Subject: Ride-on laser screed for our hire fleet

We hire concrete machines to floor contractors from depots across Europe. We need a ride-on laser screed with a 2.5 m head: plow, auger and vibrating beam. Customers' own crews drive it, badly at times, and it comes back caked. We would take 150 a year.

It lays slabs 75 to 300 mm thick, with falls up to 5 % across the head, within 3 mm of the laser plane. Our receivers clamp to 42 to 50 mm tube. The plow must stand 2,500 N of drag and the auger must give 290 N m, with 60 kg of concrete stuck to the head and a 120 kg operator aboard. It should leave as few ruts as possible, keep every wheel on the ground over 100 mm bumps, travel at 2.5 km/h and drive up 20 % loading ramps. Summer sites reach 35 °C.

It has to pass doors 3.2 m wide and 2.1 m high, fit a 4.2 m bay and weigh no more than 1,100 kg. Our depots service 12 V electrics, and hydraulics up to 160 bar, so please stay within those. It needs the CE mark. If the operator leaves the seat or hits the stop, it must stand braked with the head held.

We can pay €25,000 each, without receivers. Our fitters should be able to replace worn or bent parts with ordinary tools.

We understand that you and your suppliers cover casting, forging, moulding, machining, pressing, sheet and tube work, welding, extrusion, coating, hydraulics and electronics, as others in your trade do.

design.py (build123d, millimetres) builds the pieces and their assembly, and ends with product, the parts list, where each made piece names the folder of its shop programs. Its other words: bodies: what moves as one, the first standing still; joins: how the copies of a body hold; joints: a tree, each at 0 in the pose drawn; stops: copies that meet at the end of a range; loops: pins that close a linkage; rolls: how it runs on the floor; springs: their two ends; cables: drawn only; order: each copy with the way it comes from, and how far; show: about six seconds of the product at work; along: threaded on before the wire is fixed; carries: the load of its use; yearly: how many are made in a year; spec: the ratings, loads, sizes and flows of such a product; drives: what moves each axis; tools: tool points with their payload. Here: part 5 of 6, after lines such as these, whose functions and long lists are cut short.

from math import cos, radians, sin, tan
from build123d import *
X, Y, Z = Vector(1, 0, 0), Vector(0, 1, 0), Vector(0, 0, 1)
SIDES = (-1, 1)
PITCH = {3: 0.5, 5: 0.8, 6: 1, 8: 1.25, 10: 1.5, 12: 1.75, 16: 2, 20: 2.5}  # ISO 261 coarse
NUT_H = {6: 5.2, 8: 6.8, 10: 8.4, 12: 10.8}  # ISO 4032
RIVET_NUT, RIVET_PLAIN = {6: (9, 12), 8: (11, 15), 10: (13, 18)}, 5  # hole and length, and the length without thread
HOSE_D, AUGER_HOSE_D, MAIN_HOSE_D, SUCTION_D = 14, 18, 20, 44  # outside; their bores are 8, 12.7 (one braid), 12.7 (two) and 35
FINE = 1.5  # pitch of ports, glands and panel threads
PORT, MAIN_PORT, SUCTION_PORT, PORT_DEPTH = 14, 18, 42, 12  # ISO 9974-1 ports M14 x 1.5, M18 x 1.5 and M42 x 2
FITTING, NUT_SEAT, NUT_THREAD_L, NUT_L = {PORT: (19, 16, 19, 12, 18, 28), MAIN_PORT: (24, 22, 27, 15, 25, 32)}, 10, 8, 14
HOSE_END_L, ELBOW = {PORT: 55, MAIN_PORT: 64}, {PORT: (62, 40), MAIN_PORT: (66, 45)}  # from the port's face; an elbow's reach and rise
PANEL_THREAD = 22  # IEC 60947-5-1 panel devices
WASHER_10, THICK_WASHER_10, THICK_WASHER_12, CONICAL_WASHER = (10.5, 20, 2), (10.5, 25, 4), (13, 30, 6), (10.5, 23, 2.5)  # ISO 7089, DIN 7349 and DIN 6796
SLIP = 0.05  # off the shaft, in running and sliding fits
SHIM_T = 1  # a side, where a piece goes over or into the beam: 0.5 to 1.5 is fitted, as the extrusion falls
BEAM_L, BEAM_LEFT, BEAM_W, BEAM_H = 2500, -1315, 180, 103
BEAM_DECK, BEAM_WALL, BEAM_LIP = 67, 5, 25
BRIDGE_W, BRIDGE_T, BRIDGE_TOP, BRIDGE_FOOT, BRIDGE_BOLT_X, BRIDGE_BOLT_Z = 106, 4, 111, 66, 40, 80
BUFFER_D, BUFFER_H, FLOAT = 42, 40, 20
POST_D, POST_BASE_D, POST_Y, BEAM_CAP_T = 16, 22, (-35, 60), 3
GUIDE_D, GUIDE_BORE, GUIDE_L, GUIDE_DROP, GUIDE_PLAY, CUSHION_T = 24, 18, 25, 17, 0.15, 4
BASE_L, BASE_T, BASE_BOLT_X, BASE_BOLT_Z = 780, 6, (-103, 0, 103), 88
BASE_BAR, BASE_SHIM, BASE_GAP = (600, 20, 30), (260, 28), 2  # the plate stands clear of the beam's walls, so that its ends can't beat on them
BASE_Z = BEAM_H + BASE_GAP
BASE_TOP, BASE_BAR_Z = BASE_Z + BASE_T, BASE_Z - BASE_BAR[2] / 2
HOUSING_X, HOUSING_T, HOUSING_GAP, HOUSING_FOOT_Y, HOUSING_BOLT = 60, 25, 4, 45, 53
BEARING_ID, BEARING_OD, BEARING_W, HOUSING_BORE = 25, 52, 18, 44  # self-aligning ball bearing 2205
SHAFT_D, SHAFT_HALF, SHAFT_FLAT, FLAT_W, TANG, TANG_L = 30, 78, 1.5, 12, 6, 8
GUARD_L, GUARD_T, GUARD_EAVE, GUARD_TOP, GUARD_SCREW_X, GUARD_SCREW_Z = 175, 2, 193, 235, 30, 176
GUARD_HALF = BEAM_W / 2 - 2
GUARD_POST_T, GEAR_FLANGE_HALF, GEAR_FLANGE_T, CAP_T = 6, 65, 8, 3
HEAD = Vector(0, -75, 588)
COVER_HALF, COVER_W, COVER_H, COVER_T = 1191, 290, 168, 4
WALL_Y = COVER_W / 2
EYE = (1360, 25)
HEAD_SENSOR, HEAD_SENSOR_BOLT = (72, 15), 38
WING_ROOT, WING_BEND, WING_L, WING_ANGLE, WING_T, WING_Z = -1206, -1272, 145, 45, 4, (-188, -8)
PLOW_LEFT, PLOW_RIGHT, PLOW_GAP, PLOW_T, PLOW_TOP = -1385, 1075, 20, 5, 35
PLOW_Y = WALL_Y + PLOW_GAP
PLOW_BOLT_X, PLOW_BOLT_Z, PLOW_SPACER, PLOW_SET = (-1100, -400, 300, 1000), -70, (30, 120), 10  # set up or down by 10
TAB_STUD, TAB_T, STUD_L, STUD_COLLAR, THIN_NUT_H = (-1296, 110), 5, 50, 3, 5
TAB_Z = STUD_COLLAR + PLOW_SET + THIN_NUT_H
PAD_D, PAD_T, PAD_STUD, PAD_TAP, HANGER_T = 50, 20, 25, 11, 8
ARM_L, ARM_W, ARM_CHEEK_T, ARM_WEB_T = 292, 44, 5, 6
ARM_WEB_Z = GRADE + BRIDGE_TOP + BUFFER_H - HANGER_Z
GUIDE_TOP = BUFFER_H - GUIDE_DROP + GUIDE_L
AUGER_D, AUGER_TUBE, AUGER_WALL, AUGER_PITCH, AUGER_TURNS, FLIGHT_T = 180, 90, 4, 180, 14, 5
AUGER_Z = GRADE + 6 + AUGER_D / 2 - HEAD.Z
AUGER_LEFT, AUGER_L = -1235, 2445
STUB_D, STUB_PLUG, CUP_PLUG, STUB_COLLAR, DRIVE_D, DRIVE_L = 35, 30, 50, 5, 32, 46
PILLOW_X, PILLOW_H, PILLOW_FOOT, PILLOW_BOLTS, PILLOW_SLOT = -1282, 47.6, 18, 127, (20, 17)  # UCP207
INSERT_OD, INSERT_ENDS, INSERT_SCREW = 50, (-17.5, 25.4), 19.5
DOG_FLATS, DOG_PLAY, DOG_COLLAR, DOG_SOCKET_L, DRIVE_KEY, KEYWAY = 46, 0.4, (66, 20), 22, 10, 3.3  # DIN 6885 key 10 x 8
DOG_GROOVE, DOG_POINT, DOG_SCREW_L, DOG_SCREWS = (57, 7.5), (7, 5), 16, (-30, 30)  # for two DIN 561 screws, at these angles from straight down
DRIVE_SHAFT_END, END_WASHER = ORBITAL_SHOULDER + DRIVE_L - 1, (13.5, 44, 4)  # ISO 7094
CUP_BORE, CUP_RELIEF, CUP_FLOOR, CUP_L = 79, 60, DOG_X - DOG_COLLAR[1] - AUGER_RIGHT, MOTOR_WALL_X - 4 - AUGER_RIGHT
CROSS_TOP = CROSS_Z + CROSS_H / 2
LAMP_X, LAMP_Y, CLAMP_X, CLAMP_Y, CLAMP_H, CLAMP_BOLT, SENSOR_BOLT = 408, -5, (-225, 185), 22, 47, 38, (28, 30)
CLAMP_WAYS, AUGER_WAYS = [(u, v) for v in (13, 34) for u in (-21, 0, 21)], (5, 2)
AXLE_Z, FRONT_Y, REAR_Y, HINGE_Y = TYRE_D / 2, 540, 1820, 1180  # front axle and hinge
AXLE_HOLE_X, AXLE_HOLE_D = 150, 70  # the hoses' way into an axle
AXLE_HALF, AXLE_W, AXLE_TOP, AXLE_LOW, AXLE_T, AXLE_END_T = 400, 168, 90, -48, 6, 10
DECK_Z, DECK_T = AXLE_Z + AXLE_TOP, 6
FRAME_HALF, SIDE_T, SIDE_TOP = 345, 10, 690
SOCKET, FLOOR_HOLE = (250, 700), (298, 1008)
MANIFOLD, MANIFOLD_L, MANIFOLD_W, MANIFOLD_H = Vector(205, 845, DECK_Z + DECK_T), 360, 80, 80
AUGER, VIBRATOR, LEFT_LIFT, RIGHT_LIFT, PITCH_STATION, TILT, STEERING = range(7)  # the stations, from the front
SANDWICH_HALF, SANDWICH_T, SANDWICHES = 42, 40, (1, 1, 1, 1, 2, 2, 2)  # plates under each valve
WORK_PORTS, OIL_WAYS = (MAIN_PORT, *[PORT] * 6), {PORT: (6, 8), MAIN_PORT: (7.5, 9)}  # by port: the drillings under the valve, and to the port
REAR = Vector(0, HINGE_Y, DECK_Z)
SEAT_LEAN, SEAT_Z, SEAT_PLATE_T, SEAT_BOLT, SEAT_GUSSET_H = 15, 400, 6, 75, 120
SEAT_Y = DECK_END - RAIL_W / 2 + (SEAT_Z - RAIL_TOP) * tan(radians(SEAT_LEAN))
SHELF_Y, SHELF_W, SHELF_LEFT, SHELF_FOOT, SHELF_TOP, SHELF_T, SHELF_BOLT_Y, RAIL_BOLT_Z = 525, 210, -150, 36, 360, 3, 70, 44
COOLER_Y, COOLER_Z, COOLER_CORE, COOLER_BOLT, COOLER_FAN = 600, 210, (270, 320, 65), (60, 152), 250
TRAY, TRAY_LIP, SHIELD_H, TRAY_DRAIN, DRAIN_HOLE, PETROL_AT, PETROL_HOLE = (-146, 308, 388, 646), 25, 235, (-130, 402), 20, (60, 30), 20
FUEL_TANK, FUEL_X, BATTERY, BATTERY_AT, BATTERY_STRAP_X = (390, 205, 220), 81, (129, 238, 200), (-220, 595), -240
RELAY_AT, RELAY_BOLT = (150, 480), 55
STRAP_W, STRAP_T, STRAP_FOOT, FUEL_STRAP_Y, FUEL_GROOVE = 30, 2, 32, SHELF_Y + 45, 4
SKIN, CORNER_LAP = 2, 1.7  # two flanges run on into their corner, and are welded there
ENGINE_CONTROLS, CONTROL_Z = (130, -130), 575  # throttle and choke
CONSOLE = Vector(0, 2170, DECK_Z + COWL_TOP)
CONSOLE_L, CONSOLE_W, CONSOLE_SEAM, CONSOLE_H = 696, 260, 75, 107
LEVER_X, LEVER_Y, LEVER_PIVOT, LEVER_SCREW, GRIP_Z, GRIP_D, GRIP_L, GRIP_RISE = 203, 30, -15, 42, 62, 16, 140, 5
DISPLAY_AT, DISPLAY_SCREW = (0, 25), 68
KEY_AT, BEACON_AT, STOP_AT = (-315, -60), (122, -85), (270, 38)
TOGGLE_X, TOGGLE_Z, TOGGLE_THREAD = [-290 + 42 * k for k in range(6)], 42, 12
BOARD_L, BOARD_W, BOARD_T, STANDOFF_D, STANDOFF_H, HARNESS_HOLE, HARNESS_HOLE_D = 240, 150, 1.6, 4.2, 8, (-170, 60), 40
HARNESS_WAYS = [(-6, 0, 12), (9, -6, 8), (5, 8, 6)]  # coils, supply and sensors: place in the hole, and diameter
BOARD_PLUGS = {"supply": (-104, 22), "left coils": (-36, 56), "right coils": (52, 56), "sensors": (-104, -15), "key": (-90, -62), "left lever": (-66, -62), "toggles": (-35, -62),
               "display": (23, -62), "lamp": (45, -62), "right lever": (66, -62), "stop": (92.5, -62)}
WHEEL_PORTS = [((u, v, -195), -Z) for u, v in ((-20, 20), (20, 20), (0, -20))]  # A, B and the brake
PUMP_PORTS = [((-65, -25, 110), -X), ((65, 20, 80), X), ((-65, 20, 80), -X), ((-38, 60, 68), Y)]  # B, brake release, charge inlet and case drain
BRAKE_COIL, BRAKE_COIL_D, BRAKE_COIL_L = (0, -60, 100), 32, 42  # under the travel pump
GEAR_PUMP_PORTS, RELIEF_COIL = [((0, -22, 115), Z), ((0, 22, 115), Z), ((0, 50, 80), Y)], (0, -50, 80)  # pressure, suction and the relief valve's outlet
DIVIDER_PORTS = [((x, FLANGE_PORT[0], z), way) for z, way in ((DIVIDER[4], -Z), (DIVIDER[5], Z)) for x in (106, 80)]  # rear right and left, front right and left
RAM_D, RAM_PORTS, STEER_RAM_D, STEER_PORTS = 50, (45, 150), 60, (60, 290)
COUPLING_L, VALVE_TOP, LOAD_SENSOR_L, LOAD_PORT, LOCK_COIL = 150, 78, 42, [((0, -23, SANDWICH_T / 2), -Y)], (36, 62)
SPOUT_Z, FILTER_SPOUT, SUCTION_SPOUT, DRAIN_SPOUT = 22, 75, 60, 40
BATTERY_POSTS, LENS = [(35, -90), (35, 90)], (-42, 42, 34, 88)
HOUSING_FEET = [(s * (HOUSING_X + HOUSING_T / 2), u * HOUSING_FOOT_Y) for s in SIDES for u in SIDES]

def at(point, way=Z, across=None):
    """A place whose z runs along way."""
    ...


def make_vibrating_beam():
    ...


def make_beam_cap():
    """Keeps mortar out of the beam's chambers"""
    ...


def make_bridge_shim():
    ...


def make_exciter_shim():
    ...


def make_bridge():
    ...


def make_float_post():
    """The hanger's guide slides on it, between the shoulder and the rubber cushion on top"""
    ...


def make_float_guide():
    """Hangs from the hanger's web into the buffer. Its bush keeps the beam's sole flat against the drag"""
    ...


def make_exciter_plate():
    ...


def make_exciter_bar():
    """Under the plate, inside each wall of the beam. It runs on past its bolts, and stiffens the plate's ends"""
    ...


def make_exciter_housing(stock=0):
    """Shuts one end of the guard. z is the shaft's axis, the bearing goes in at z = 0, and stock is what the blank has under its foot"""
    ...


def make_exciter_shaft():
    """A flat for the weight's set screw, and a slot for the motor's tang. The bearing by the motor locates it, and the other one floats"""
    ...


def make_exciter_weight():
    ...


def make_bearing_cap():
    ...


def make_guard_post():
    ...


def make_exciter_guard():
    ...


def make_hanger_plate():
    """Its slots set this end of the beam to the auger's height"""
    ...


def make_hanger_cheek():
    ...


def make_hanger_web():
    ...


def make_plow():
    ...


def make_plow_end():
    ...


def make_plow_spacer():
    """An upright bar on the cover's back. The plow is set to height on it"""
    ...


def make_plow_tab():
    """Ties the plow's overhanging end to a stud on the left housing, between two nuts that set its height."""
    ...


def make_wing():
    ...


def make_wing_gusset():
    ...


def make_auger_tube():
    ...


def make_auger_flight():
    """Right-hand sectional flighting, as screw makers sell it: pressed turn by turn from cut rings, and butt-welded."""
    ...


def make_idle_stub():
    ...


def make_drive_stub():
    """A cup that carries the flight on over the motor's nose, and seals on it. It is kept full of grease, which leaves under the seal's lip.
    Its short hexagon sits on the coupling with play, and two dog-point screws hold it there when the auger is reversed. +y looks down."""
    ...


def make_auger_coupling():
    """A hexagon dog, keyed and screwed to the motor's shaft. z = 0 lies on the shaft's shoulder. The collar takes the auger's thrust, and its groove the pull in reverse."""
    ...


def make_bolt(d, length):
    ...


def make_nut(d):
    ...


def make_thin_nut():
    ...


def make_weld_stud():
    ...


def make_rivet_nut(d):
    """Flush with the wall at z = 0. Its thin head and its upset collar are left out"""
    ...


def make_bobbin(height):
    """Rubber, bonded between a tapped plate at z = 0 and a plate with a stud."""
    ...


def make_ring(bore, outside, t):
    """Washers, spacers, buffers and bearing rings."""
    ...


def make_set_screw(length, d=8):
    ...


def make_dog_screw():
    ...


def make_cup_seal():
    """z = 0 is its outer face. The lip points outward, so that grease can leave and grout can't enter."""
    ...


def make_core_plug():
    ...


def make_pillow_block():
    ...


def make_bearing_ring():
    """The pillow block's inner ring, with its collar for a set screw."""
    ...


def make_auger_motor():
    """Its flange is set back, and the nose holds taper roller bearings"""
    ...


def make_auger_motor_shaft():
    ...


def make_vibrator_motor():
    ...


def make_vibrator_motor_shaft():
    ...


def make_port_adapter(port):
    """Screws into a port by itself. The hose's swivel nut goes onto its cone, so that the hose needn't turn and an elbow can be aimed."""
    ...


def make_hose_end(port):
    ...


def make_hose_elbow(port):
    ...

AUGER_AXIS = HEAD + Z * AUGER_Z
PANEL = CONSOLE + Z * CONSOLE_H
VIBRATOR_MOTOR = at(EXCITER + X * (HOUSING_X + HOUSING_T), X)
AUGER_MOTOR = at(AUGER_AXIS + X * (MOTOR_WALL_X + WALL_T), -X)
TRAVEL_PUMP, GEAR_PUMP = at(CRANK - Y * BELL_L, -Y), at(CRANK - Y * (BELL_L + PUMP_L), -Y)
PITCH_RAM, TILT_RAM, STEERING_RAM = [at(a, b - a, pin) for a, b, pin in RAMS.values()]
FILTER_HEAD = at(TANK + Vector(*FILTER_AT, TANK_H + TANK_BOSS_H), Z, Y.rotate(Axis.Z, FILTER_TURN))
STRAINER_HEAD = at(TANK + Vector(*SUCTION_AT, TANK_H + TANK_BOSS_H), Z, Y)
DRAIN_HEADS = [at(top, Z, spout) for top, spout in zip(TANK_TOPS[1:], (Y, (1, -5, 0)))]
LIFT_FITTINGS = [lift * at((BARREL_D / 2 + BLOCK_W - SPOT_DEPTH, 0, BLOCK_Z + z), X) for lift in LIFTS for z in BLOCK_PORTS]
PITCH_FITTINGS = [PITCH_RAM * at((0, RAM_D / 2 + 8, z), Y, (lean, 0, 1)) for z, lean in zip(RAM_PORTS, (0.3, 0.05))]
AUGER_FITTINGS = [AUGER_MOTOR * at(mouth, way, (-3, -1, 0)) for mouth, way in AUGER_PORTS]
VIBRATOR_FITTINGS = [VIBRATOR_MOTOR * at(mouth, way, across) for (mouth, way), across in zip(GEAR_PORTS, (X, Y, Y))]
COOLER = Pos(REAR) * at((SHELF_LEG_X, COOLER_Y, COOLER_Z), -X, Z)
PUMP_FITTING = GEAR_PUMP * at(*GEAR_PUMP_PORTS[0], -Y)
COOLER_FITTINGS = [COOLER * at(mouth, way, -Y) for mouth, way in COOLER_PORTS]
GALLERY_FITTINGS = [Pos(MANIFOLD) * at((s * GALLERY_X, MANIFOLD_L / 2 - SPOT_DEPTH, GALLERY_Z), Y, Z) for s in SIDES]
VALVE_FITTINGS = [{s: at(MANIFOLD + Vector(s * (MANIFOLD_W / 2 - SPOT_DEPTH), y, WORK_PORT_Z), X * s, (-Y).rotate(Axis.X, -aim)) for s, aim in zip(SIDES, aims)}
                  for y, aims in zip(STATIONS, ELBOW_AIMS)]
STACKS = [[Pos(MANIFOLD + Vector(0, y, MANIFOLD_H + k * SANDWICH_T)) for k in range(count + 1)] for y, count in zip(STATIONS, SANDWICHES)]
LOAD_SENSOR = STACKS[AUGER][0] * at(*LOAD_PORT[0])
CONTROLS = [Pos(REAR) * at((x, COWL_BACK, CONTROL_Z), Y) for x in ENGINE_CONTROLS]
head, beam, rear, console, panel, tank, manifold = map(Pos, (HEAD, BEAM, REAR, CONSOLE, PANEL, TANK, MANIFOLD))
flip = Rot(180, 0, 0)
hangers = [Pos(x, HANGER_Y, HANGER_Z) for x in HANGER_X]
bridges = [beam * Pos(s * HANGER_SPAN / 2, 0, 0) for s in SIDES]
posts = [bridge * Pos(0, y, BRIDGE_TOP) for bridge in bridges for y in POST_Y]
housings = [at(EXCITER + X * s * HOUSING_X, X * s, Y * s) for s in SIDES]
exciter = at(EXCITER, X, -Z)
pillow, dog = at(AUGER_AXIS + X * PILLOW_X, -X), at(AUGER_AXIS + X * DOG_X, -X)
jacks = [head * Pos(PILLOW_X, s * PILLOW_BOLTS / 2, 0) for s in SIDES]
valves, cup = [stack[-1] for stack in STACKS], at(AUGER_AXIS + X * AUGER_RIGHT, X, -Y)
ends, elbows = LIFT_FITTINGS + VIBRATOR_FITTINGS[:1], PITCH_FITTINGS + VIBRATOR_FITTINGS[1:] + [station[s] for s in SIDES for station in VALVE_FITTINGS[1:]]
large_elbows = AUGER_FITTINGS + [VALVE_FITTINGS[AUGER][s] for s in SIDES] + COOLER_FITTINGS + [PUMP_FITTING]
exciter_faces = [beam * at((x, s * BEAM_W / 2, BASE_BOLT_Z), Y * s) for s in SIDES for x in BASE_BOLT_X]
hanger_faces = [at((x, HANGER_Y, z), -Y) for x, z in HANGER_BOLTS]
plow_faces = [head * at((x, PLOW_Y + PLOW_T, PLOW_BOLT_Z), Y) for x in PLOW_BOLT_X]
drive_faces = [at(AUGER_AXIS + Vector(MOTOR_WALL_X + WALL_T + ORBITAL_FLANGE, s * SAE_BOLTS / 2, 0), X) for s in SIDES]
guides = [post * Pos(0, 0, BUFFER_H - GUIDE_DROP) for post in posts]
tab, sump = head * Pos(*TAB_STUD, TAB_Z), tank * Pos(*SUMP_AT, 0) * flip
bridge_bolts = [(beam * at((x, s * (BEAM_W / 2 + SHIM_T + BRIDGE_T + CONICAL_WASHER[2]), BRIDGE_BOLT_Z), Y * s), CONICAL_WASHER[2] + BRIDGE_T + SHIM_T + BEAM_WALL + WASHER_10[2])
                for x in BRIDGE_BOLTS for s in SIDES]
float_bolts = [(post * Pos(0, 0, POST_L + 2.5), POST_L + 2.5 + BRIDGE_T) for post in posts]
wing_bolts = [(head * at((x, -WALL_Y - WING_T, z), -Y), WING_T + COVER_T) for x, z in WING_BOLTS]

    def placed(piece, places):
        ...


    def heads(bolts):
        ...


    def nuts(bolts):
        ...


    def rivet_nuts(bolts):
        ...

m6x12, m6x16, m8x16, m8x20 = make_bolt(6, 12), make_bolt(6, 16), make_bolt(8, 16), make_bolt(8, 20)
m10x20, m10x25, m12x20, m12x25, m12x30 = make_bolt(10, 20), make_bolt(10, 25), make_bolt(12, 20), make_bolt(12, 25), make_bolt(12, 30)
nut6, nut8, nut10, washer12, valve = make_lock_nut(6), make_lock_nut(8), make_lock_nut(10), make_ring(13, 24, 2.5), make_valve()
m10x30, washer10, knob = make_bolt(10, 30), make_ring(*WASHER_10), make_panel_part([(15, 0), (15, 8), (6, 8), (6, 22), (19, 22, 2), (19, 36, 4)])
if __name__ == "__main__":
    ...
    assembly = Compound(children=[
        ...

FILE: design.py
        *placed(make_nut(8), nuts([(head * Pos(*EYE, 0), COVER_T)])),  # Eye nut
        head * make_plow(),  # Plow-1
        *placed(make_plow_end(), [head * Pos(x, PLOW_Y - 4, 0) for x in (PLOW_LEFT - PLOW_T, PLOW_RIGHT)]),  # Plow end
        head * Pos(0, 0, TAB_Z) * make_plow_tab(),  # Plow tab-1
        *placed(make_plow_spacer(), [head * Pos(x, WALL_Y + PLOW_GAP / 2, PLOW_BOLT_Z) for x in PLOW_BOLT_X]),  # Plow spacer
        *placed(washer12, plow_faces),  # Plow washer
        *placed(m12x25, [face * Pos(0, 0, 2.5) for face in plow_faces]),  # Plow bolt
        head * Pos(*TAB_STUD, 0) * make_weld_stud(),  # Tab bolt-1
        tab * flip * make_thin_nut(),  # Setting nut-1
        tab * Pos(0, 0, TAB_T) * nut10,  # Tab nut-1
        head * Pos(0, -WALL_Y, 0) * make_wing(),  # Wing-1
        head * Pos(0, -WALL_Y, WING_Z[1]) * make_wing_gusset(),  # Wing gusset-1
        *placed(m8x20, heads(wing_bolts)),  # Wing bolt
        *placed(nut8, nuts(wing_bolts)),  # Wing nut
        # Auger and its drive
        at(AUGER_AXIS + X * AUGER_LEFT, X) * make_auger_tube(),  # Auger tube-1
        at(AUGER_AXIS + X * AUGER_LEFT, X, -Y) * make_auger_flight(),  # Auger flight-1
        at(AUGER_AXIS + X * AUGER_LEFT, -X) * make_idle_stub(),  # Idle stub-1
        cup * make_drive_stub(),  # Drive stub-1
        cup * Pos(0, 0, CUP_L) * make_cup_seal(),  # Cup seal-1
        cup * Pos(0, 0, -CUP_PLUG) * make_core_plug(),  # Core plug-1
        *placed(make_dog_screw(), [cup * Rot(0, 0, angle) * at((0, AUGER_TUBE / 2, CUP_FLOOR + DOG_COLLAR[1] / 2), Y) for angle in DOG_SCREWS]),  # Dog screw
        pillow * make_pillow_block(),  # Pillow block-1
        pillow * make_bearing_ring(),  # Pillow block ring-1
        pillow * at(((STUB_D - SLIP) / 2 + 8, 0, INSERT_SCREW), X) * make_set_screw(8),  # Ring screw-1
        *placed(make_bolt(12, 120), [jack * Pos(0, 0, AUGER_Z + PILLOW_H - PILLOW_FOOT - THICK_WASHER_12[2]) * flip for jack in jacks]),  # Jacking bolt
        *placed(make_ring(*THICK_WASHER_12), [jack * Pos(0, 0, AUGER_Z + PILLOW_H + z) for z in (-PILLOW_FOOT - THICK_WASHER_12[2], 0) for jack in jacks]),  # Block washer
        *placed(make_nut(12), [jack * Pos(0, 0, z) for z in (AUGER_Z + PILLOW_H + THICK_WASHER_12[2], -COVER_T - NUT_H[12], 2.5) for jack in jacks]),  # Jacking nut
        *placed(washer12, jacks),  # Jacking washer
        *placed(washer12, drive_faces),  # Drive washer
        *placed(m12x30, [face * Pos(0, 0, 2.5) for face in drive_faces]),  # Drive bolt
        dog * make_auger_coupling(),  # Auger coupling-1
        dog * Pos(0, 0, DRIVE_L) * make_ring(*END_WASHER),  # Coupling washer-1
        dog * Pos(0, 0, DRIVE_L + END_WASHER[2]) * m12x25,  # Coupling screw-1
        AUGER_MOTOR * make_auger_motor(),  # Auger motor-1
        AUGER_MOTOR * make_auger_motor_shaft(),  # Auger motor shaft-1
        # Hangers
        *placed(make_hanger_plate(), hangers),  # Hanger plate
        *placed(make_hanger_cheek(), [hanger * Pos(s * (ARM_W + ARM_CHEEK_T) / 2, 0, 0) for hanger in hangers for s in SIDES]),  # Hanger cheek
        *placed(make_hanger_web(), [hanger * Pos(0, 0, ARM_WEB_Z) for hanger in hangers]),  # Hanger web
        *placed(make_float_guide(), guides),  # Float guide
        *placed(make_ring(POST_D, GUIDE_BORE + 0.08, GUIDE_L), guides),  # Float bush
        *placed(make_bobbin(PAD_T), [face * flip * Pos(0, 0, HANGER_T) for face in hanger_faces]),  # Hanger pad
        *placed(washer10, hanger_faces),  # Hanger washer
        *placed(m10x20, [face * Pos(0, 0, 2) for face in hanger_faces]),  # Hanger bolt
        *placed(make_rivet_nut(10), rivet_nuts([(face, HANGER_T + PAD_T) for face in hanger_faces])),  # Hanger nut
        # Vibrating beam
        beam * make_vibrating_beam(),  # Vibrating beam-1
        *placed(make_beam_cap(), [beam * Pos(BEAM_LEFT + (BEAM_L + s * (BEAM_L + BEAM_CAP_T)) / 2, 0, 0) for s in SIDES]),  # Beam cap
        *placed(make_bridge_shim(), [bridge * Pos(0, s * (BEAM_W + SHIM_T) / 2, BRIDGE_BOLT_Z) for bridge in bridges for s in SIDES]),  # Bridge shim
        *placed(make_bridge(), bridges),  # Bridge
        *placed(m10x30, heads(bridge_bolts)),  # Bridge bolt
        *placed(washer10, rivet_nuts(bridge_bolts)),  # Bridge washer
        *placed(nut10, nuts(bridge_bolts)),  # Bridge nut
        *placed(make_float_post(), posts),  # Float post
        *placed(make_ring(GUIDE_D + 1, BUFFER_D, BUFFER_H), posts),  # Buffer
        *placed(make_ring(POST_D, 30, CUSHION_T), [post * Pos(0, 0, GUIDE_TOP) for post in posts]),  # Float cushion
        *placed(make_ring(10.5, 30, 2.5), [place * flip for place in heads(float_bolts)]),  # Float washer
        *placed(make_bolt(10, 80), heads(float_bolts)),  # Float bolt
        *placed(nut10, nuts(float_bolts)),  # Float nut
        # Exciter
        beam * Pos(0, 0, BASE_Z) * make_exciter_plate(),  # Exciter plate-1
        *placed(make_exciter_bar(), [beam * Pos(0, s * (BEAM_W / 2 - BEAM_WALL - SHIM_T - BASE_BAR[1] / 2), BASE_BAR_Z) for s in SIDES]),  # Exciter bar
        *placed(make_exciter_shim(), [beam * Pos(0, s * (BEAM_W / 2 - BEAM_WALL - SHIM_T / 2), BASE_BOLT_Z) for s in SIDES]),  # Exciter shim
        *placed(make_ring(*THICK_WASHER_10), exciter_faces),  # Exciter washer
        *placed(make_ring(*CONICAL_WASHER), [face * Pos(0, 0, THICK_WASHER_10[2]) for face in exciter_faces] + [place * flip for place in heads(bridge_bolts)]),  # Conical washer
        *placed(m10x30, [face * Pos(0, 0, THICK_WASHER_10[2] + CONICAL_WASHER[2]) for face in exciter_faces]),  # Exciter bolt
        *placed(make_guard_post(), [beam * Pos(0, s * (GUARD_HALF - GUARD_T - GUARD_POST_T / 2), 0) for s in SIDES]),  # Guard post
        *placed(make_exciter_housing(), housings),  # Exciter housing
        *placed(m10x20, [beam * Pos(u, v, BASE_Z) * flip for u, v in HOUSING_FEET]),  # Housing bolt
        *placed(make_ring(33.8, BEARING_OD, BEARING_W), housings),  # Exciter bearing
        *placed(make_ring(BEARING_ID, 33.6, BEARING_W), housings),  # Exciter bearing ring
        exciter * make_exciter_shaft(),  # Exciter shaft-1
        exciter * make_exciter_weight(),  # Exciter weight-1
        exciter * at((SHAFT_D / 2 - SHAFT_FLAT + 20, 0, 0), X) * make_set_screw(20),  # Weight screw-1
        housings[0] * Pos(0, 0, HOUSING_T) * make_bearing_cap(),  # Bearing cap-1
        *placed(m8x16, [housings[0] * Pos(s * HOUSING_BOLT, 0, HOUSING_T + CAP_T) for s in SIDES]),  # Cap screw
        VIBRATOR_MOTOR * make_vibrator_motor(),  # Vibrator motor-1
        exciter * Pos(0, 0, HOUSING_X + HOUSING_T) * make_vibrator_motor_shaft(),  # Vibrator motor shaft-1
        *placed(m8x20, [VIBRATOR_MOTOR * Pos(s * HOUSING_BOLT, 0, GEAR_FLANGE_T) for s in SIDES]),  # Vibrator bolt
        beam * make_exciter_guard(),  # Exciter guard-1
        *placed(m6x12, [beam * at((u * GUARD_SCREW_X, s * GUARD_HALF, GUARD_SCREW_Z), Y * s) for s in SIDES for u in SIDES]),  # Guard screw
        # Hose fittings on the head, the manifold, the cooler and the gear pump
        *placed(make_port_adapter(PORT), ends + elbows),  # Port adapter
        *placed(make_port_adapter(MAIN_PORT), large_elbows + GALLERY_FITTINGS),  # Large adapter
        *placed(make_hose_end(PORT), ends),  # Hose end
        *placed(make_hose_end(MAIN_PORT), GALLERY_FITTINGS),  # Large hose end
        *placed(make_hose_elbow(PORT), elbows),  # Hose elbow
        *placed(make_hose_elbow(MAIN_PORT), large_elbows),  # Large hose elbow
    ])


# ---- Hoses and wiring ----
# Oil: the gear pump (57 L/min) draws from the tank at 1.2 m/s and feeds the manifold's seven valves: auger, vibrator, left lift, right lift, pitch,
#   tilt and steering. Screeding takes 30 L/min for the auger (4 m/s in its hoses), 13 for the vibrator, which its regulator holds, and 13 for both lifts;
#   to steer as well, the controller slows the auger. It reads the auger's load at the compensator and sets the pump's relief valve 25 bar above it: 60 at least,
#   127 at the rated 290 N m, and 160 at most or to steer. With no current the valve unloads the pump. Both case drains go straight to the tank.
# Heat: relief and return oil go together through the cooler and the filter. The heat is 4.2 kW with 100 N m on the auger and 7.5 with 290. The cooler takes
#   0.22 kW for each kelvin over the outside air that it draws through the cowl's grille, so on a day of 35 C the oil stays at 70.
# Travel: the travel pump (36 L/min) drives the four wheel motors in a closed loop, at up to 56 m/min, through a four-way flow divider, so that a
#   light wheel can't take the oil. Its charge pump draws from the suction hose and frees the spring brakes. While it travels the controller opens the tilt
#   cylinder's lock valve and the front axle follows the ground; at rest, or once the tilt has been jogged, the valve is shut and the axle is held.
# Every hose ends in a swivel nut on an adapter. Those of the wheel motors, travel pump, tilt and steering cylinders, and the tees, are left out
# Each hose and lead that crosses the steering joint is longer than it needs at 30 degrees either way: the two main hoses by 200, the rest by 60 or more.
#   The stiff suction hose runs straight over the steering pin, and only bends.
# Engine, 61 N m: the gear pump takes 48 N m at 160 bar, and both pumps 58 while screeding at the rating. Above that the controller shortens the travel pump's
#   stroke. Two knobs in the cowl's back, by the driver's knees, work the choke and set the governor from idle to 3,600 rpm.
# 12 V rail: battery 45 Ah and alternator 25 A. Starter 150 A, on 16 mm2 leads. Relay box, fused 40 A, with four relays: main, start, fan (10 A) and valves.
#   The key circuit has a 2 A fuse of its own there, and carries only the relays' coils and the controller's logic. Key switch and stop button lie in series
#   in it, and the button's second contact earths the ignition: a stop centres every valve, unloads the pump, sets the brakes and stops the engine.
#   So does the key, by the main relay's rest contact. Logic supply and valve rail each have a transient suppressor on the board.
# Valve rail: from the valve relay, through a 25 A fuse and a current sensor, by four contacts of the supply plug. The relay's coil is earthed through the
#   controller and the seat switch in series, so with the seat empty no valve has a supply. The controller also opens it if current flows that it didn't
#   ask for (a chafed lead, a shorted coil or a failed driver), and trims its pulses by the same sensor as the coils warm.
# Controller's two coil plugs, 20 low-side drivers of 5 A: 13 valve coils, the tilt lock, 2 travel pump coils, the brake valve and the relief valve at 1.5 A each,
#   and two work lamps at 3 A; 23 A at most, and 10 A while screeding by day. They leave by the main harness, and each lead has two cores.
# 5 V rail: the controller's regulator, 0.5 A, for its processor and both joysticks. Each joystick gives two crossed signals, and the machine stops
#   unless they add up to 5 V; an open wire reads 0. Each input has a series resistor, a filter and a clamp, and bears a short to 12 V. The sensor plug reads
#   the auger's load, the oil's temperature and the seat switch, and talks RS-485 to both inclinometers and the two receiver sockets, which close the loop of
#   the two lifts. Four toggles jog the lifts, pitch and tilt up and down, two run auger and vibrator, and the display's keys set lamps and automatic.
#   Both RS-485 lines pass a TVS array at the sensor plug. Display, toggles and warning lamp have plugs of their own, and all signal plugs latch.
#   Each pin-out has its own number of ways: lamp 2, key 3, levers 4, display 5, stop 6, sensors 7, toggles 13.

FRONT, BACK = "front frame", "rear frame"
RUBBER, LOOM, GUARD = "#26282d rubber", "black rubber", "#33363d rubber"


def course(stops, radius):
    """Points along straight legs with round corners. A name among the stops is the body that carries those after it."""
    bodies, points = [], []
    for stop in stops:
        if isinstance(stop, str):
            body = stop
        else:
            bodies.append(body)
            points.append(Vector(stop))
    legs = [b - a for a, b in zip(points, points[1:])]
    ways = [leg.normalized() for leg in legs]
    turns = [0, *[tan(radians(a.get_angle(b)) / 2) for a, b in zip(ways, ways[1:])], 0]
    room = [0.98 * leg.length / max(a + b, 1e-9) for leg, a, b in zip(legs, turns, turns[1:])]
    through = [(bodies[0], points[0], ways[0])]
    for k in range(1, len(legs)):
        back = turns[k] * min(radius, room[k - 1], room[k])
        through += [(bodies[k], points[k] - ways[k - 1] * back, ways[k - 1])] * (back > 1) + [(bodies[k], points[k] + ways[k] * back, ways[k])]
    return through + [(bodies[-1], points[-1], ways[-1])]


def cable(d, finish, through):
    return {"d": d, "finish": finish, "through": [[body, tuple(round(k, 1) for k in point), tuple(round(k, 3) for k in way)] for body, point, way in through]}


def hose(*stops, d=HOSE_D, radius=None):
    return cable(d, RUBBER, course(stops, radius or 3.3 * d))


def lead(d, *stops, finish=LOOM):
    return cable(d, finish, course(stops, 3.5 * d))


def spiral_guard(d, through, pitch=16, bead=3):
    """A sleeve with a helical rib, round the hoses that take the same course."""
    path = Spline([point for _, point, _ in through], tangents=[way for _, _, way in through])
    count, across, rib = int(3 * path.length / pitch), X + Y + Z, []
    for k in range(count + 1):
        way = path.tangent_at(k / count)
        across = (across - way * across.dot(way)).normalized()
        out = across.rotate(Axis((0, 0, 0), way), 120 * k)
        rib.append((through[0][0], path.position_at(k / count) + out * (d / 2), (way.cross(out) * (3.14 * d) + way * pitch).normalized()))
    return [cable(d, GUARD, through), cable(bead, GUARD, rib)]


def guarded(d, body, *stops):
    """A hose to the head, with a spiral guard on the stretch that the given body carries."""
    through = course(stops, 400)
    return [cable(HOSE_D, RUBBER, through), *spiral_guard(d, [stop for stop in through if stop[0] == body], d / 2 + 2, d / 10)]


def port(place, mouth, way, run):
    """A mouth of a placed unit, and the corner that lies run beyond it."""
    return [(place * Pos(Vector(mouth) + way * length)).position for length in (0, run)]


def into_end(place, run=45, size=PORT):
    return port(place, (0, 0, HOSE_END_L[size]), Z, run)[::-1]


def into_elbow(place, run=45, size=PORT):
    reach, rise = ELBOW[size]
    return port(place, (reach, 0, rise), X, run)[::-1]


def via_coupling(k, before=30, after=30):
    return port(COUPLINGS[k], (0, 0, 0), -Z, before)[::-1] + port(COUPLINGS[k], (0, 0, COUPLING_L), Z, after)


def from_valve(station, s, run, *stops):
    return [FRONT, *into_elbow(VALVE_FITTINGS[station][s], run, WORK_PORTS[station])[::-1], *stops]


def to_clamp(stops, side, k, run):
    """On through way k of a clamp on the cross beam."""
    u, v = CLAMP_WAYS[k]
    way = Vector(CLAMP_X[side] + u, CLAMP_Y, CROSS_TOP + v)
    return [*stops, way + Y * 3 * (v + 15), way + Y * 15, way - Y * 15, way - Y * run]


def shifted(points, by):
    return [Vector(point) + Vector(by) for point in points]


def auger_hose(k, feed, *sag):
    """It has a fine spiral wrap from the clamp to its coupling."""
    coupling = via_coupling(k, 50, 110)
    return [hose(*feed, *sag, *coupling, "head", *shifted(AUGER_BUNDLE, (0, 0, -SIDES[k] * AUGER_HOSE_D / 2)), *into_elbow(AUGER_FITTINGS[k], 125, MAIN_PORT), d=AUGER_HOSE_D, radius=400),
            *spiral_guard(AUGER_HOSE_D + 1, course([FRONT, *feed[-2:], *sag, *coupling[:2]], 400), 11, 1.6)]


# ISO 7241 quick couplings are crimped into the hoses, and drawn with them as steps of (diameter, from, to), simplified. The auger's two are a size larger
COUPLING_STEPS, COUPLING_GROWS = [(17, 0, COUPLING_L), (20, 0, 28), (23, 32, 44), (26, 50, 92), (23, 104, 116), (20, 122, COUPLING_L)], (4, 4, 0, 0, 0)
COUPLINGS = [at(start, way) for start, way in (((245, -100, 767), (10, -5, -1)), ((245, -120, 742), (10, -5, -0.5)), ((8, -235, 760), (-2, -5.8, -8)),
                                               ((160, -62, 812), (-6, -9, -5)), ((178, -92, 788), (-6, -8, -4.5)))]
# Beside the manifold each hose keeps to a lane of its own, and they cross to their clamps ahead of the axle
FEEDS = {
    (AUGER, -1): from_valve(AUGER, -1, 57, (112, 440, 572), (-68, 216, 732)),
    (AUGER, 1): from_valve(AUGER, 1, 21, (184, 440, 596), (-70, 188, 730)),
    (VIBRATOR, -1): from_valve(VIBRATOR, -1, 12, (160, 590, 569), (171, 420, 622), (170, 286, 704)),
    (VIBRATOR, 1): from_valve(VIBRATOR, 1, 16, (269, 590, 555), (234, 420, 626), (211, 276, 726)),
    (LEFT_LIFT, -1): from_valve(LEFT_LIFT, -1, 40, (104, 660, 544), (140, 420, 612), (-194, 208, 762)),
    (LEFT_LIFT, 1): from_valve(LEFT_LIFT, 1, 12, (256, 660, 546), (186, 420, 573), (-136, 238, 770)),
    (RIGHT_LIFT, -1): from_valve(RIGHT_LIFT, -1, 8, (142, 710, 544), (154, 650, 560), (166, 570, 593), (184, 420, 630), (206, 174, 748)),
    (RIGHT_LIFT, 1): from_valve(RIGHT_LIFT, 1, 12, (274, 710, 546), (268, 600, 576), (264, 420, 618), (229, 270, 738)),
    (PITCH_STATION, -1): from_valve(PITCH_STATION, -1, 12, (142, 760, 464), (156, 640, 478), (165, 560, 495), (166, 420, 522), (-112, 188, 698)),
    (PITCH_STATION, 1): from_valve(PITCH_STATION, 1, 16, (274, 760, 468), (252, 640, 474), (198, 560, 496), (98, 410, 572), (-164, 138, 762)),
}
VIBRATOR_DRAIN = [FRONT, *port(DRAIN_HEADS[1], (DRAIN_SPOUT, 0, SPOUT_Z), X, 40), (100, 744, 654), (100, 650, 607), (129, 420, 624), (175, 172, 754)]
# The hoses to the head arch forward from the clamps, and keep 75 or more of slack with the head at the bottom of its stroke
PITCH_BUNDLE = [(-341, -160, 829), (-344, -300, 873), (-237, -420, 869), (-177, -450, 808)]
AUGER_BUNDLE = [(650, -300, 626), (760, -385, 602), (870, -405, 586), (1010, -330, 500), (1140, -295, 480), (1300, -272, 515), (1370, -266, 530)]

head_hoses = [
    *[cable(d + grow, "zinc steel", course([FRONT, *port(place, (0, 0, start), Z, end - start)], 0)) for place, grow in zip(COUPLINGS, COUPLING_GROWS) for d, start, end in COUPLING_STEPS],
    # Elevation cylinders
    hose(*to_clamp(FEEDS[LEFT_LIFT, -1], 0, 0, 75), (-380, -58, 830), *into_end(LIFT_FITTINGS[0], 110), radius=400),
    hose(*to_clamp(FEEDS[LEFT_LIFT, 1], 0, 3, 80), (-335, -58, 868), (-435, -38, 922), *into_end(LIFT_FITTINGS[1], 70), radius=400),
    hose(*to_clamp(FEEDS[RIGHT_LIFT, -1], 1, 2, 115), (360, -112, 748), (450, -92, 790), "right barrel", *into_end(LIFT_FITTINGS[2], 80), radius=400),
    hose(*to_clamp(FEEDS[RIGHT_LIFT, 1], 1, 5, 85), (365, -88, 776), (465, -68, 828), "right barrel", *into_end(LIFT_FITTINGS[3], 55), radius=400),
    # Pitch cylinder
    *guarded(28, "pitch barrel", *to_clamp(FEEDS[PITCH_STATION, -1], 0, 4, 100), *shifted(PITCH_BUNDLE, (0, 0, 7)), "pitch barrel", (-156, -445, 750), *into_elbow(PITCH_FITTINGS[0], 55)),
    hose(*to_clamp(FEEDS[PITCH_STATION, 1], 0, 1, 100), *shifted(PITCH_BUNDLE, (0, 0, -7)), "pitch barrel", *into_elbow(PITCH_FITTINGS[1], 45), radius=400),
    *spiral_guard(32, course([FRONT, (-306, -340, 871), *PITCH_BUNDLE[2:], (-165, -432, 764)], 400)),
    # Auger motor
    *auger_hose(0, to_clamp(FEEDS[AUGER, -1], 0, AUGER_WAYS[0], 95), (-90, -72, 778)),
    *auger_hose(1, to_clamp(FEEDS[AUGER, 1], 0, AUGER_WAYS[1], 100), (-135, -98, 790), (-50, -96, 757)),
    *spiral_guard(2 * AUGER_HOSE_D + 1, course(["head", *AUGER_BUNDLE], 400)),
    # Vibrator motor: pressure, return, and the drain that goes straight to the tank
    *guarded(18, "beam", *to_clamp(FEEDS[VIBRATOR, -1], 1, 3, 60), (62, -90, 842), *via_coupling(2, 75, 70), "beam", (125, -372, 612), (215, -378, 668), *into_elbow(VIBRATOR_FITTINGS[2], 62)),
    *guarded(18, "beam", *to_clamp(FEEDS[VIBRATOR, 1], 1, 4, 32), *via_coupling(3, 22, 50), "beam", (189, -560, 778), (302, -630, 774), *into_elbow(VIBRATOR_FITTINGS[1], 65)),
    *guarded(18, "beam", *to_clamp(VIBRATOR_DRAIN, 1, 1, 55), *via_coupling(4, 28, 50), "beam", (140, -520, 738), (215, -640, 762), *into_end(VIBRATOR_FITTINGS[0], 62)),
    # A coupling's dust cap hangs on its cord
    *[cable(d, finish, course([FRONT, (180, -62, top), (180, -62, low)], 0)) for d, finish, top, low in ((3, LOOM, 796, 780), (22, "zinc steel", 780, 728), (16, "zinc steel", 728, 715))],
]


def axle_hoses(body, y, right_feed, left_feed, *shared):
    """Each motor has its own hose from the flow divider. B and brake go to the right motor, and a tee in each feeds the left one."""
    right = [Vector(AXLE_HALF + w, y + u, AXLE_Z + v) for (u, v, w), _ in WHEEL_PORTS]
    over, beside = AXLE_Z + 52, AXLE_HOLE_X - 16

    def across(mouth):
        return [(-70, mouth.Y, over), (-150, mouth.Y, mouth.Z), (-mouth.X, mouth.Y, mouth.Z)]

    runs = [hose(*left_feed(beside, y - 13), body, (beside, y - 13, over), *across(right[0]))]
    for mouth, feed, d, x in zip(right, (right_feed, *shared), (HOSE_D, HOSE_D, 8), (AXLE_HOLE_X, AXLE_HOLE_X, beside - 2)):
        runs += [hose(*feed(x, mouth.Y), body, (x, mouth.Y, mouth.Z), mouth, d=d), *[hose(body, (x, mouth.Y, over), *across(mouth), d=d)] * (feed in shared)]
    return runs


def forward(start, crossing, lane, window):
    """From the travel pump, past the steering pin, between tank and valves, and down into the front axle. The last three are (x, z) on the way."""
    return lambda x, y: [BACK, *start, (crossing[0], 1220, crossing[1]), FRONT, (lane[0], 1040, lane[1]), (lane[0], 770, lane[1]), (window[0], 660, window[1]), (x, y, window[1] - 12)]


PUMP_B, PUMP_BRAKE, CHARGE, CASE_DRAIN = [port(TRAVEL_PUMP, mouth, way, run) for (mouth, way), run in zip(PUMP_PORTS, (52, 67, 45, 42))]
SHARES = [port(TRAVEL_PUMP, mouth, way, run) for (mouth, way), run in zip(DIVIDER_PORTS, (60, 46, 104, 118))]
SUCTION, RELIEF = [port(GEAR_PUMP, mouth, way, 70) for mouth, way in GEAR_PUMP_PORTS[1:]]
FILTER, STRAINER, DRAIN = [port(head, (spout, 0, SPOUT_Z), X, 70) for head, spout in ((FILTER_HEAD, FILTER_SPOUT), (STRAINER_HEAD, SUCTION_SPOUT), (DRAIN_HEADS[0], DRAIN_SPOUT))]
STEER_CAP, STEER_ROD = [port(STEERING_RAM, (0, STEER_RAM_D / 2 + 8, z), Y, 66) for z in STEER_PORTS]
TILT_CAP, TILT_ROD = [port(TILT_RAM, (0, RAM_D / 2 + 8, z), Y, 70) for z in RAM_PORTS]
COOLER_IN, COOLER_OUT = [into_elbow(fitting, 70, MAIN_PORT) for fitting in COOLER_FITTINGS]
SUCTION_TEE, RELIEF_TEE, B_TEE, BRAKE_TEE = (SUCTION[0] + SUCTION[1]) / 2, COOLER_IN[1] - Y * 20, PUMP_B[0] - X * 25, PUMP_BRAKE[0] + X * 30
carrier_hoses = [
    *axle_hoses(BACK, REAR_Y, lambda x, y: [BACK, *SHARES[0], (x, y, SHARES[0][0].Z)],
                lambda x, y: [BACK, *SHARES[1], SHARES[1][1] + Vector(0, 10, -80), (x, y, 490)],
                lambda x, y: [BACK, *PUMP_B, PUMP_B[1] - Z * 110, (40, y, 470), (x, y, 478)],
                lambda x, y: [BACK, *PUMP_BRAKE, (x, y, PUMP_BRAKE[0].Z)]),
    *axle_hoses("front axle", FRONT_Y,
                forward([*SHARES[2], (208, 1386, 692), (66, 1294, 648)], (52, 674), (110, 660), (122, 620)),
                forward([*SHARES[3], (112, 1420, 642), (30, 1296, 538)], (22, 664), (88, 682), (108, 630)),
                forward([B_TEE, B_TEE - Y * 178, (-62, 1394, 520), (46, 1382, 580)], (38, 654), (100, 650), (100, 596)),
                forward([BRAKE_TEE, BRAKE_TEE - Y * 150, (50, 1448, 740), (62, 1320, 605)], (48, 646), (112, 648), (124, 608))),
    hose(BACK, *SUCTION, (0, 1364, 612), FRONT, (0, 1258, 674), *STRAINER[::-1], d=SUCTION_D),
    hose(BACK, *CHARGE, (CHARGE[1].X, SUCTION_TEE.Y, CHARGE[1].Z), SUCTION_TEE),
    # Pressure and return arch over the right spine web, and hang in a loop behind it
    hose(FRONT, *into_end(GALLERY_FITTINGS[0], 62, MAIN_PORT)[::-1], (155, 1163, 636), BACK, (75, 1273, 632), (48, 1331, 452), *into_elbow(PUMP_FITTING, 66, MAIN_PORT), d=MAIN_HOSE_D),
    hose(FRONT, *into_end(GALLERY_FITTINGS[1], 70, MAIN_PORT)[::-1], (217, 1157, 671), BACK, (125, 1320, 660), (120, 1408, 462), *COOLER_IN, d=MAIN_HOSE_D),
    hose(BACK, *RELIEF, (102, 1538, 706), RELIEF_TEE, d=MAIN_HOSE_D),
    hose(BACK, *COOLER_OUT[::-1], (-42, 1406, 658), (-34, 1122, 678), FRONT, (-35, 1070, 674), *FILTER[::-1], d=MAIN_HOSE_D),
    hose(BACK, *CASE_DRAIN, (-214, 1508, 714), (-120, 1370, 660), (-102, 1258, 672), FRONT, *DRAIN[::-1]),
    hose(*from_valve(TILT, -1, 14, (101, 810, 450), (101, 622, 476)), "tilt barrel", *TILT_ROD[::-1]),
    hose(*from_valve(TILT, 1, 12, (308, 810, 450), (312, 660, 484), (298, 591, 479), (74, 571, 549)), "tilt barrel", *TILT_CAP[::-1]),
    hose(*from_valve(STEERING, 1, 35), "steering barrel", *STEER_CAP[::-1]),
    hose(*from_valve(STEERING, -1, 41, (193, 1070, 572), (278, 1026, 460), (284, 1020, 421)), "steering barrel", *STEER_ROD[::-1]),
    hose(BACK, *[REAR + Vector(PETROL_AT[0], y, SHELF_TOP + PETROL_AT[1]) for y in (SHELF_Y + FUEL_TANK[1] / 2, 720)], (20, 1925, 755), (0, 2030, 750), d=10),  # petrol
    hose(BACK, *[REAR + Vector(*TRAY_DRAIN, z) for z in (SHELF_TOP + SKIN, -30)], d=10),  # spilt petrol, to the ground
]


def plug(name):
    """Down into one of the controller's plugs."""
    pad = CONSOLE + Vector(*BOARD_PLUGS[name], STANDOFF_H + BOARD_T)
    return [pad + Z * 45, pad]


def down_the_cowl(k):
    """One of the three harnesses: out of the console, down the cowl's rear left corner and along the rail, so that both doors stay free."""
    u, v, _ = HARNESS_WAYS[k]
    x, z = HARNESS_LANES[k]
    return [GROMMET + Vector(u, v, 0), GROMMET + Vector(u, v, -45 - 12 * k), (x, 2280, 995 - 14 * k), (x, 2280, z), (x, 1600, z)]


def trunk(y):
    """The main harness lies between the valves' plugs, and falls toward the axle."""
    return Vector(MANIFOLD.X, y, min(662, 662 - (880 - y) * 0.2))


GROMMET, HARNESS_LANES = CONSOLE + Vector(*HARNESS_HOLE), [(-330, 503), (-318, 501), (-308, 502)]
MINUS, PLUS = [port(Pos(REAR + Vector(*BATTERY_AT, DECK_T + STRAP_T)), (*post, BATTERY[2] + 20), Z, 42) for post in BATTERY_POSTS]
RELAYS = REAR + Vector(*RELAY_AT, DECK_T + 60)
SPLICE, PUMP_SPLICE, OVER_TRUNK = Vector(110, 170, 680), Vector(0, 1530, 490), Z * 10
COIL, SEAT_SWITCH = (GEAR_PUMP * Pos(Vector(RELIEF_COIL) - Y * 22)).position, REAR + Vector(-45, SEAT_Y - 130, SEAT_Z + SEAT_PLATE_T)
BRAKE_PLUG = (TRAVEL_PUMP * Pos(Vector(BRAKE_COIL) + Vector(0, -BRAKE_COIL_L / 2, BRAKE_COIL_D / 2))).position
ALONG_THE_VALVES = [trunk(y) for y in (1030, 880, 660)]
wiring = [
    lead(10, BACK, *PLUS, (-199, 1916, 684), (-225, 2010, 538), (-188, 2010, 538), finish="#a3242c rubber"),  # starter
    lead(10, BACK, *MINUS, (-172, 1835, 700), (-105, 1835, 690), (-105, 1835, 540), (-105, 1880, 540)),  # earth
    lead(6, BACK, PLUS[0], PLUS[0] + Z * 70, (-120, 1850, 728), RELAYS + Vector(20, -30, 230), RELAYS + Vector(20, -30, 0), finish="#a3242c rubber"),
    lead(6, BACK, MINUS[0], MINUS[0] + Z * 62, (-172, 1600, 664), (-90, 1584, 668), RELAYS + Vector(-20, -30, 132), RELAYS + Vector(-20, -30, 0)),
    lead(8, BACK, RELAYS + Vector(25, 25, 0), RELAYS + Vector(25, 25, 45), (175, 1860, 545), (120, 1840, 670), (75, 1840, 670), (75, 1880, 670)),  # ignition, alternator and solenoid
    lead(6, BACK, RELAYS + X * 28, RELAYS + Vector(28, 0, 147), *port(COOLER, (0, 0, COOLER_CORE[2] + 47), Z, 40)[::-1]),  # cooler fan
    lead(8, BACK, *plug("supply")[::-1], GROMMET + Vector(*HARNESS_WAYS[1][:2], 55), *down_the_cowl(1), (-254, 1579, 466), (90, 1629, 474), RELAYS + Vector(-35, -25, -20)),
    *[lead(8, BACK, *plug(name)[::-1], down_the_cowl(0)[0] + Z * 55, down_the_cowl(0)[0]) for name in ("left coils", "right coils")],
    lead(12, BACK, *down_the_cowl(0), (-276, 1614, 562), PUMP_SPLICE),
    lead(12, BACK, PUMP_SPLICE, (74, 1526, 402), (33, 1400, 614), (68, 1208, 653), FRONT, (126, 1120, 633), *ALONG_THE_VALVES, (163, 420, 556), SPLICE),
    lead(6, BACK, *plug("sensors")[::-1], GROMMET + Vector(*HARNESS_WAYS[2][:2], 55), *down_the_cowl(2), (-208, 1535, 524), (16, 1375, 540), (80, 1384, 584), (138, 1188, 655), FRONT,
         (142, 1093, 655), *shifted(ALONG_THE_VALVES, OVER_TRUNK), (159, 420, 632), SPLICE),
    # Branches of the harness
    *[lead(5, FRONT, trunk(stack[0].position.Y), stack[-1].position + Vector(s * 48, 0, VALVE_TOP - 12)) for k, stack in enumerate(STACKS) for s in SIDES if (k, s) != (VIBRATOR, -1)],
    lead(5, FRONT, trunk(970), (330, 970, 662), *port(STACKS[TILT][1], (SANDWICH_HALF + LOCK_COIL[1], 0, SANDWICH_T / 2), X, 21)[::-1]),  # tilt lock
    lead(5, FRONT, trunk(660) + OVER_TRUNK, (212, 629, 614), *port(LOAD_SENSOR, (0, 0, LOAD_SENSOR_L), Z, 20)[::-1]),
    *[lead(5, BACK, PUMP_SPLICE, (s * 141, 1608, 586), (s * 87, 1666, 676), (s * 73, 1670, 676), (s * 70, 1670, 676)) for s in SIDES],  # pump coils
    lead(5, BACK, PUMP_SPLICE, COIL - Vector(0, 50, 36), COIL - Y * 50, COIL - Y * 18),  # relief valve
    lead(5, BACK, PUMP_SPLICE, PUMP_SPLICE + Y * 55, BRAKE_PLUG - Y * 30, BRAKE_PLUG),  # brake valve
    lead(5, BACK, (HARNESS_LANES[2][0], 2050, HARNESS_LANES[2][1]), (-290, 2090, 450), (-290, SEAT_SWITCH.Y, 450), (-45, SEAT_SWITCH.Y, 450), SEAT_SWITCH + Vector(0, 40, -136), SEAT_SWITCH - Z * 36, SEAT_SWITCH),
    lead(5, FRONT, trunk(740) + OVER_TRUNK, (134, 736, 670), (66, 742, 684), (-19, 750, 680)),  # oil temperature
    *[lead(5, FRONT, SPLICE, (s * 250, SOCKET[0], SOCKET[1]), (s * (FRAME_HALF + SIDE_T - 38), *SOCKET)) for s in SIDES],
    *[lead(5, FRONT, SPLICE, (s * 310, 75, 740), (s * 310, 75, 800), (s * LAMP_X, 75, 800), (s * LAMP_X, 75, 850), (s * LAMP_X, LAMP_Y + 46, 850)) for s in SIDES],
    lead(6, FRONT, SPLICE, (0, 100, 698), (0, -88, 698), (0, -88, CROSS_TOP + 30), (0, -65, CROSS_TOP + 30)),
    # The head's inclinometer: tied under the cross beam's middle, with 700 of free loop for the lifts' stroke
    lead(5, FRONT, SPLICE, (100, 45, 695), (40, 45, 695), "head", (-260, 45, 680), (-260, 10, 615), (72, 10, 600), HEAD + Vector(HEAD_SENSOR[0], HEAD_SENSOR[1] + 22, 12)),
    # Bowden cables to the carburettor: throttle and choke
    lead(6, BACK, *port(CONTROLS[0], (0, 0, -38), -Z, 120), (ENGINE_CONTROLS[0], 2142, 745), (15, 2142, 745), (15, 2120, 745)),
    lead(6, BACK, *port(CONTROLS[1], (0, 0, -38), -Z, 165), (ENGINE_CONTROLS[1], 2097, 745), (-35, 2097, 745)),
    # In the console
    *[lead(4, BACK, PANEL + Vector(s * (LEVER_X - 25), LEVER_Y, -48), *plug(name)) for s, name in zip(SIDES, ("left lever", "right lever"))],
    *[lead(4, BACK, PANEL + Vector(*place, -depth), PANEL + Vector(*place, -depth - 30), *plug(name))
      for name, place, depth in (("key", KEY_AT, 38), ("lamp", BEACON_AT, 38), ("display", DISPLAY_AT, 22))],
    lead(4, BACK, CONSOLE + Vector(STOP_AT[0], CONSOLE_W / 2 - 38, STOP_AT[1]), CONSOLE + Vector(STOP_AT[0], 30, STOP_AT[1]), *plug("stop")),
    *[lead(3, BACK, CONSOLE + Vector(x, CONSOLE_W / 2 - 22, TOGGLE_Z), CONSOLE + Vector(x, 10, TOGGLE_Z), *plug("toggles")) for x in TOGGLE_X],
]
cables = head_hoses + carrier_hoses + wiring

# ---- The product ----

GREY, BLACK, WHITE, RED, ZINC = "#3a404b paint", "#1c1d21 paint", "#f0f0ee paint", "#b0222f plastic", "zinc steel"
S235, S355, C45, DC01 = "mild steel S235", "structural steel S355", "steel C45", "steel DC01"


def made(material, finish, *names, **more):
    return {name: {"folder": name.lower().replace(" ", "_"), "material": material, "finish": finish, **more} for name in names}


def standard(size, *names, **more):
    return {name: {"bought": size, **more} for name in names}


def unit(name, material, finish, grams, threads=()):
    return {"bought": name, "material": material, "finish": finish, "grams": grams, **({"threads": list(threads)} if threads else {})}


def thread(d, start, way, length, pitch=None, male=False):
    return {"male": male, "d": d, "pitch": pitch or PITCH[d], "from": tuple(Vector(start)), "to": tuple(Vector(start) + way * length)}


def stud(d, length, pitch=None):
    return [thread(d, (0, 0, 0), -Z, length, pitch, True)]


def sockets(points, way, d, length):
    return [thread(d, p, way, length) for p in points]


def port_threads(places, d=PORT, pitch=FINE):
    return [thread(d, mouth, -way, PORT_DEPTH, pitch) for mouth, way in places]


def rivet_nut(d, grams):
    hole, length = RIVET_NUT[d]
    return unit(f"steel rivet nut M{d}, {hole} x {length}", "cold-heading steel C10C", ZINC, grams, sockets([(0, 0, -RIVET_PLAIN)], -Z, d, length - RIVET_PLAIN))


def bobbin(height, hardness, grams):
    return unit(f"rubber-metal mount {PAD_D} x {height}, type B, M10, {hardness} Shore A", "rubber NR", "black rubber", grams,
                [thread(10, (0, 0, 0), Z, PAD_TAP), thread(10, (0, 0, height), Z, PAD_STUD, male=True)])


def nut_thread(port, male=False):
    return [thread(FITTING[port][1], (0, 0, NUT_SEAT), Z, NUT_THREAD_L, FINE, male)]


def adapter(port, size, grams):
    return unit(f"ISO 8434-1 stud adapter {size}, ISO 9974-2 stud M{port} x 1.5 with its sealing ring", S235, ZINC, grams, stud(port, 10, FINE) + nut_thread(port, True))


def hose_fitting(shape, port, size, grams):
    return unit(f"{shape} crimped hose end {size}, with swivel nut M{FITTING[port][1]} x 1.5 and sealing cone", S235, ZINC, grams, nut_thread(port))


def valve_unit(name, grams, threads=()):
    return unit(f"ISO 4401 size 03 {name}", "cast iron", "#2f4f7f paint", grams, threads)


def panel_device(name, finish, grams):
    return unit(name, "PA6", finish, grams, stud(PANEL_THREAD, 14, FINE))


WHEEL_MOTOR = "orbital hydraulic wheel motor 315 cm3, 825 N m, with spring-applied brake"
ORBITAL_MOTOR = "orbital hydraulic motor 200 cm3, 400 N m, wheel flange with taper roller bearings and a dirt seal, shaft 32, end ports"
GEAR_MOTOR = "hydraulic gear motor 2.5 cm3, 5,000 rpm, tang shaft, with drain port"
TILT_CYLINDER = "double-acting hydraulic cylinder 40/20 x 80, 160 bar, cross tube on the barrel"
PITCH_CYLINDER = "double-acting hydraulic cylinder 40/20 x 80, 160 bar, cross tube on the rod"
STEERING_CYLINDER = "double-acting hydraulic cylinder 50/24 x 210, 160 bar"
PILLOW, ALIGNING = "pillow block bearing UCP207, triple-lip seals", "self-aligning ball bearing 2205-2RS, 25 x 52 x 18"
JOYSTICK, LAMP = "single-axis Hall joystick 5 V, spring-centred, with two crossed outputs", "LED work lamp 12 V 36 W"
SHORT_RAM_THREADS = port_threads([((0, RAM_D / 2 + 8, z), Y) for z in RAM_PORTS])
TRIM, WIDE_TRIM = "clip-on edge trim, soft PVC", "clip-on edge trim for 10 plate, soft PVC"

pieces = {
    **made(S355, GREY, "Side plate", "Axle bulkhead", "Hinge bulkhead", "Hinge lug", "Tilt boss", "Pivot boss", "Fork plate", "Ram lug", "Spine web", "Axle end",
           "Wheel hub", "Plow", "Idle stub", "Drive stub", "Pivot bracket", "Yoke lug", "Yoke tube", "Floor rib", "Deck rib", "Rail cap", "Tilt pad", "Fork sleeve", "Tub floor", "Deck",
           "Lug plate", "Yoke ear", "Float guide", "Lashing ear"),
    **made(S235, GREY, "Cross beam", "Axle beam", "Wheel disc", "Wheel rim", "Rail", "Tail tube", "Seat post", "Seat gusset", "Seat plate", "Tank shelf", "Battery tray",
           "Mast arm", "Mast boss", "Mast tube", "Mast gusset", "Foot plate", "Auger cover", "Cover web", "Plow spacer", "Cover flange", "Cover rib", "Left housing", "Right housing", "Housing band",
           "End lip", "Short brace", "Long brace", "Motor wall", "Plow end", "Plow tab", "Wing", "Wing gusset", "Auger tube", "Hanger plate", "Hanger cheek",
           "Hanger web", "Bridge", "Exciter plate", "Exciter bar", "Guard post", "Exciter housing", "Exciter guard", "Bearing cap"),
    **made(S235, BLACK, "Tank base", "Tank shell", "Tank end", "Tank boss", "Suction boss", "Filter ring", "Port block", "Long pipe", "Short pipe"),
    **made(S235, ZINC, "End cap", "Battery strap", "Fuel strap", "Lid strap", "Exciter weight"),
    **made("galvanised steel DX51D", ZINC, "Fuel tray", "Bridge shim", "Exciter shim"),
    **made(S355, BLACK, "Barrel collar"),
